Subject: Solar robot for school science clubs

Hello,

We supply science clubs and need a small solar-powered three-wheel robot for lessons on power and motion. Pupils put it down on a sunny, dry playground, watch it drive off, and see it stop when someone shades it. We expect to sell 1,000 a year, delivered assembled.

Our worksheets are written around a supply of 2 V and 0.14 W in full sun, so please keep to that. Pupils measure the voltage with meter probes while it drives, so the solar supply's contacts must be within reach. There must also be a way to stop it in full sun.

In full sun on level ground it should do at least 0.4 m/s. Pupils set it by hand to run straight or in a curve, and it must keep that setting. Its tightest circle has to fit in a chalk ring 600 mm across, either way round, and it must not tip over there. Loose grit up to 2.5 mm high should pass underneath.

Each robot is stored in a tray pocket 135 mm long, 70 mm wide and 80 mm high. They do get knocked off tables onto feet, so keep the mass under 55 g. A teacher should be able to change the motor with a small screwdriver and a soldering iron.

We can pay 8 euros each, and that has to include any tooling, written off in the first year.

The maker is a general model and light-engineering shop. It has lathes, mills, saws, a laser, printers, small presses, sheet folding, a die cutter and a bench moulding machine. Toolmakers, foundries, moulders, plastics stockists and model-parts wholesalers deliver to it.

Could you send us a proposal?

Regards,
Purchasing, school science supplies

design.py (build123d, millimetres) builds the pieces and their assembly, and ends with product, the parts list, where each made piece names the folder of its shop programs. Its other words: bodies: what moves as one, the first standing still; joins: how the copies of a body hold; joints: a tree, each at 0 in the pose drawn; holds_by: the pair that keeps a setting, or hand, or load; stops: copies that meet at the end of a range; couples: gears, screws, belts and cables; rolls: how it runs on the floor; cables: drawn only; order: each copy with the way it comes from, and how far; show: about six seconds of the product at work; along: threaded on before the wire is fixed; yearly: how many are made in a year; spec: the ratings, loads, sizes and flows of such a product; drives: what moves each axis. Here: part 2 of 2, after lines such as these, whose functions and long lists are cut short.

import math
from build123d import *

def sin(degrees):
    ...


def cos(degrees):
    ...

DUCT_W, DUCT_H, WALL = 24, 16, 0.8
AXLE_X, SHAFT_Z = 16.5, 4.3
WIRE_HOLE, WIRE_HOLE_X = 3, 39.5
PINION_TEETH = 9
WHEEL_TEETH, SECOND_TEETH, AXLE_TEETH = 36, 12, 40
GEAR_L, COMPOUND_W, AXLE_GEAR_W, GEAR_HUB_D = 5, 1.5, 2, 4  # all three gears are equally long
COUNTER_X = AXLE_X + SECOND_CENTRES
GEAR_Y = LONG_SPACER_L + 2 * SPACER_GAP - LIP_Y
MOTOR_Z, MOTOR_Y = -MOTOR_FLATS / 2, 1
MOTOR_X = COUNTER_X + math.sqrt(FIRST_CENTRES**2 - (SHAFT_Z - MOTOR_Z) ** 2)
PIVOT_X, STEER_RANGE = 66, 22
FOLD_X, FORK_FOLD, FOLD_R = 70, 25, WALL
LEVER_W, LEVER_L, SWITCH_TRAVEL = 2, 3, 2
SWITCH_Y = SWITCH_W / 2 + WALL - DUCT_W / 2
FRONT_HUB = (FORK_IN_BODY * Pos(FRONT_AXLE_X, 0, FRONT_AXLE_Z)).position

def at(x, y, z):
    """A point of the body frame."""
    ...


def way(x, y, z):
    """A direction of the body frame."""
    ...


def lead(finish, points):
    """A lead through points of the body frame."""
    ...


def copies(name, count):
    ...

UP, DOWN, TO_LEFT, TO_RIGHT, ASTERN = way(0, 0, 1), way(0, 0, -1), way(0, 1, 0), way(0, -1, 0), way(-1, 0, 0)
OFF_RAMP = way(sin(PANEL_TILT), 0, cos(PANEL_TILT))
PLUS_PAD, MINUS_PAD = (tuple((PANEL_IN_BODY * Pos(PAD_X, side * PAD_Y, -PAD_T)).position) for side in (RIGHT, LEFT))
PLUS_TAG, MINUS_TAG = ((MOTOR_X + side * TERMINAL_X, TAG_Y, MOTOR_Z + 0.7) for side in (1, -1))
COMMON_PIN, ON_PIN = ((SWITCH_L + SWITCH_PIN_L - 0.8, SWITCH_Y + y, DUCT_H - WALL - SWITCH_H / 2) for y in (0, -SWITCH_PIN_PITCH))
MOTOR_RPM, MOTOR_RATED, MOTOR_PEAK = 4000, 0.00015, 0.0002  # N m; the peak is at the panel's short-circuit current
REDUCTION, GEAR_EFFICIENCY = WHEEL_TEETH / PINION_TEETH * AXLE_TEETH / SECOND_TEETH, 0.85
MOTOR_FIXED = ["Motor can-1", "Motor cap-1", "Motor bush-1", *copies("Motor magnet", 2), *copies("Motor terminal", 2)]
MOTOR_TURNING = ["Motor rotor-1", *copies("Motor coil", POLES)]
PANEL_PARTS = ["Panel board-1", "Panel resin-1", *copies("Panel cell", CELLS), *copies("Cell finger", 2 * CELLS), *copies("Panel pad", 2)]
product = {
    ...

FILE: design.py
    "joints": [
        {"name": "rear axle", "type": "hinge", "on": "frame", "moves": "rear wheels", "at": at(AXLE_X, 0, SHAFT_Z), "axis": TO_LEFT},
        {"name": "countershaft", "type": "hinge", "on": "frame", "moves": "countershaft", "at": at(COUNTER_X, 0, SHAFT_Z), "axis": TO_LEFT},
        {"name": "compound gear", "type": "hinge", "on": "frame", "moves": "compound gear", "at": at(COUNTER_X, GEAR_Y + GEAR_L / 2, SHAFT_Z), "axis": TO_LEFT},
        {"name": "motor", "type": "hinge", "on": "frame", "moves": "rotor", "at": at(MOTOR_X, MOTOR_Y, MOTOR_Z), "axis": TO_LEFT},
        {"name": "steering", "type": "hinge", "on": "frame", "moves": "fork", "at": at(PIVOT_X, 0, 0), "axis": UP,
         "range": [-STEER_RANGE, STEER_RANGE], "holds_by": ["Floor cover-1", "Fork-1"]},
        {"name": "front axle", "type": "hinge", "on": "fork", "moves": "front wheel", "at": at(*FRONT_HUB), "axis": TO_LEFT},
        {"name": "switch", "type": "slide", "on": "frame", "moves": "switch lever", "at": at(0, SWITCH_Y, COMMON_PIN[2]), "axis": TO_RIGHT,
         "range": [0, SWITCH_TRAVEL], "holds_by": ["Switch case-1", "Switch lever-1"]},
    ],
    "stops": [
        *[{"joint": "steering", "at": end, "between": ["Fork-1", "Steering stop-1"]} for end in (-STEER_RANGE, STEER_RANGE)],
        *[{"joint": "switch", "at": end, "between": ["Switch lever-1", "Switch case-1"]} for end in (0, SWITCH_TRAVEL)],
    ],
    "couples": [
        {"follows": "compound gear", "drive": "rear axle", "ratio": -AXLE_TEETH / SECOND_TEETH, "between": ["Compound gear-1", "Axle gear-1"]},
        {"follows": "motor", "drive": "compound gear", "ratio": -WHEEL_TEETH / PINION_TEETH, "between": ["Motor pinion-1", "Compound gear-1"]},
    ],
    "drives": [{"joint": "rear axle", "by": ["Motor can-1", "Motor rotor-1"], "rated": MOTOR_RATED * REDUCTION * GEAR_EFFICIENCY,
                "peak": MOTOR_PEAK * REDUCTION * GEAR_EFFICIENCY, "speed": MOTOR_RPM * 6 / REDUCTION}],
    "rolls": {"along": [0, -1, 0], "wheels": [["rear axle", "Tyre-1"], ["front axle", "Tyre-3"]], "driven_by": "rear axle"},
    # One rail: the panel, 2 V and 70 mA in full sun. It feeds the motor (60 mA) with no driver, and gives it 75 mA at most.
    # Red lead: panel plus to the switch's common pin. Second red lead: switch to motor plus. Black lead: motor minus to panel minus.
    # The switch, or shade, stops the drive. The leads are AWG 28 and soldered; the red ones pass the gears along the right wall,
    # and the two that go to the motor have a loop, so that the floor can be taken down.
    "cables": [
        lead("red plastic", [PLUS_PAD, (37, -7.5, 42), (42, -3.5, 34), (45.5, -4.5, 26.5), (43, -5.8, 22), (39.3, -4, 20.4), (38.7, -1.5, 19), (WIRE_HOLE_X - 0.5, -0.3, DUCT_H),
                             (37.2, -2, 12.8), (31, -6, 13.5), (22, -7, 13.8), (12, -6.9, 13.2), COMMON_PIN]),
        lead("red plastic", [ON_PIN, (12, -9.2, 13), (24, -9.8, 12.5), (38, -9.5, 11.5), (47, -5, 10.5), (54, 3, 8), (59, 5, 4), (61, 1.5, 2),
                             (60, -4, 2.2), (56, -6.8, 4.2), (50, -7.2, 6), (44, -7.2, 4.2), (40.2, -7.2, 2), (38.2, -10.4, 1.3), (38.3, -14.8, 0.8), (39.2, -18.5, -1.5), PLUS_TAG]),
        lead("black plastic", [MINUS_PAD, (35, 9.5, 41), (37.5, 5, 29), (WIRE_HOLE_X + 0.5, 1, 20), (WIRE_HOLE_X + 0.6, 0.4, DUCT_H), (42, 1.5, 10.5), (47, 4.5, 6.5),
                               (53, 1.5, 5), (51.5, -3, 5), (45, -4, 4.8), (39, -5.2, 3.4), (36.4, -9.2, 1.5), (35.8, -13.3, 1.1), (33.6, -17, 0.8), (30.6, -19.2, -1), MINUS_TAG]),
    ],
    "order": [
        {"put": ["Body channel-1"]},
        {"put": ["Panel bracket-1"], "from": UP, "travel": 20},
        {"put": ["Screw-4"], "from": DOWN, "travel": 25},
        {"put": ["Nut-1"], "path": [[v * 5 for v in UP], [v * 15 for v in TO_LEFT]]},  # held from the side, while the screw is driven from below
        # Both red leads are soldered to the switch on the bench, before it goes in
        {"put": ["Switch case-1", "Switch lever-1"], "from": ASTERN, "travel": 15},
        # Each gear goes in with its spacers, strung on a pin of 1.9 x 20 that the shaft then pushes out.
        # A slotted anvil behind the axle gear, and later behind the front wheel, takes the push off the walls.
        *[{"group": group, "steps": [
            {"put": [gear]},
            {"put": [f"Long spacer-{k}"], "from": TO_RIGHT, "travel": 10},
            {"put": [f"Short spacer-{k}"], "from": TO_LEFT, "travel": 10},
        ]} for k, group, gear in ((1, "axle set", "Axle gear-1"), (2, "counter set", "Compound gear-1"))],
        {"put": ["@axle set"], "from": DOWN, "travel": 25},
        {"put": ["Rear axle-1"], "from": TO_RIGHT, "travel": 50},
        {"put": ["@counter set"], "path": [[v * -3 for v in ASTERN], [v * 25 for v in DOWN]]},
        {"put": ["Countershaft-1"], "from": TO_RIGHT, "travel": 35},
        {"put": ["Collar-1", "Collar-3"], "from": TO_RIGHT, "travel": 20},
        {"put": ["Collar-2", "Collar-4"], "from": TO_LEFT, "travel": 20},
        {"group": "motor", "steps": [
            {"put": [*MOTOR_FIXED, *MOTOR_TURNING]},
            {"put": ["Motor pinion-1"], "from": TO_LEFT, "travel": 10},
        ]},
        {"group": "floor", "steps": [
            {"put": ["Floor cover-1"]},
            {"put": ["Steering stop-1"], "from": DOWN, "travel": 10},  # a jig with a pin in the pivot hole places it while the cement sets
            {"put": ["Fork-1"], "from": DOWN, "travel": 15},
            {"put": ["Screw-1"], "from": UP, "travel": 15},
            {"put": ["Washer-1"], "from": DOWN, "travel": 10},
            {"put": ["Disc spring-1"], "from": DOWN, "travel": 10},
            {"put": ["Lock nut-1"], "from": DOWN, "travel": 10},
            {"put": ["Motor stop-1"], "from": DOWN, "travel": 15},
            {"put": ["@motor"], "from": DOWN, "travel": 20},
            {"put": ["Motor tape-1"], "from": DOWN, "travel": 10},
            {"put": ["Motor strap-1"], "from": DOWN, "travel": 20},
            {"put": copies("Square nut", 2), "from": UP, "travel": 15},
            {"put": ["Screw-2", "Screw-3"], "from": DOWN, "travel": 15},
        ]},
        # The leads are laid in the lip's notch, and the floor is snapped on with the holder's screws slack. The motor is slid back until
        # the teeth pinch a strip of paper, both screws are tightened from below, and cement is run under the stop's foot to keep the setting.
        # The motor's tags and the panel's pads are soldered after that, in the open.
        {"put": ["@floor"], "from": DOWN, "travel": 25},
        *[{"group": f"wheel {k}", "steps": [{"put": [f"Wheel-{k}"]}, {"put": [f"Tyre-{k}"], "from": side, "travel": 10}]}
          for k, side in ((1, TO_RIGHT), (2, TO_LEFT), (3, TO_LEFT))],
        {"put": ["@wheel 1"], "from": TO_RIGHT, "travel": 12},
        {"put": ["@wheel 2"], "from": TO_LEFT, "travel": 12},
        {"put": ["@wheel 3"], "from": way(cos(FORK_FOLD), 0, -sin(FORK_FOLD)), "travel": 30},
        {"put": ["Front axle-1"], "from": TO_RIGHT, "travel": 35},
        {"put": ["Collar-5"], "from": TO_RIGHT, "travel": 10},
        {"put": ["Collar-6"], "from": TO_LEFT, "travel": 10},
        {"put": ["Panel tape-1"], "from": OFF_RAMP, "travel": 10},
        {"put": PANEL_PARTS, "from": OFF_RAMP, "travel": 20},
    ],
    "show": [
        {"move": {"steering": 20}, "seconds": 0.7},
        {"move": {"steering": -20}, "seconds": 1},
        {"move": {"steering": 0}, "seconds": 0.6},
        {"move": {"switch": SWITCH_TRAVEL}, "seconds": 0.4},
        {"move": {"rear axle": 720}, "seconds": 3, "steady": True},
        {"move": {"switch": 0}, "seconds": 0.4},
    ],
    # The rear axle's greatest load is the torque at which the tyres skid
    "spec": {"grams": 48, "volts": 2, "watts": 0.14, "loads": [{"joint": "rear axle", "newton_metres": 0.005}]},
}
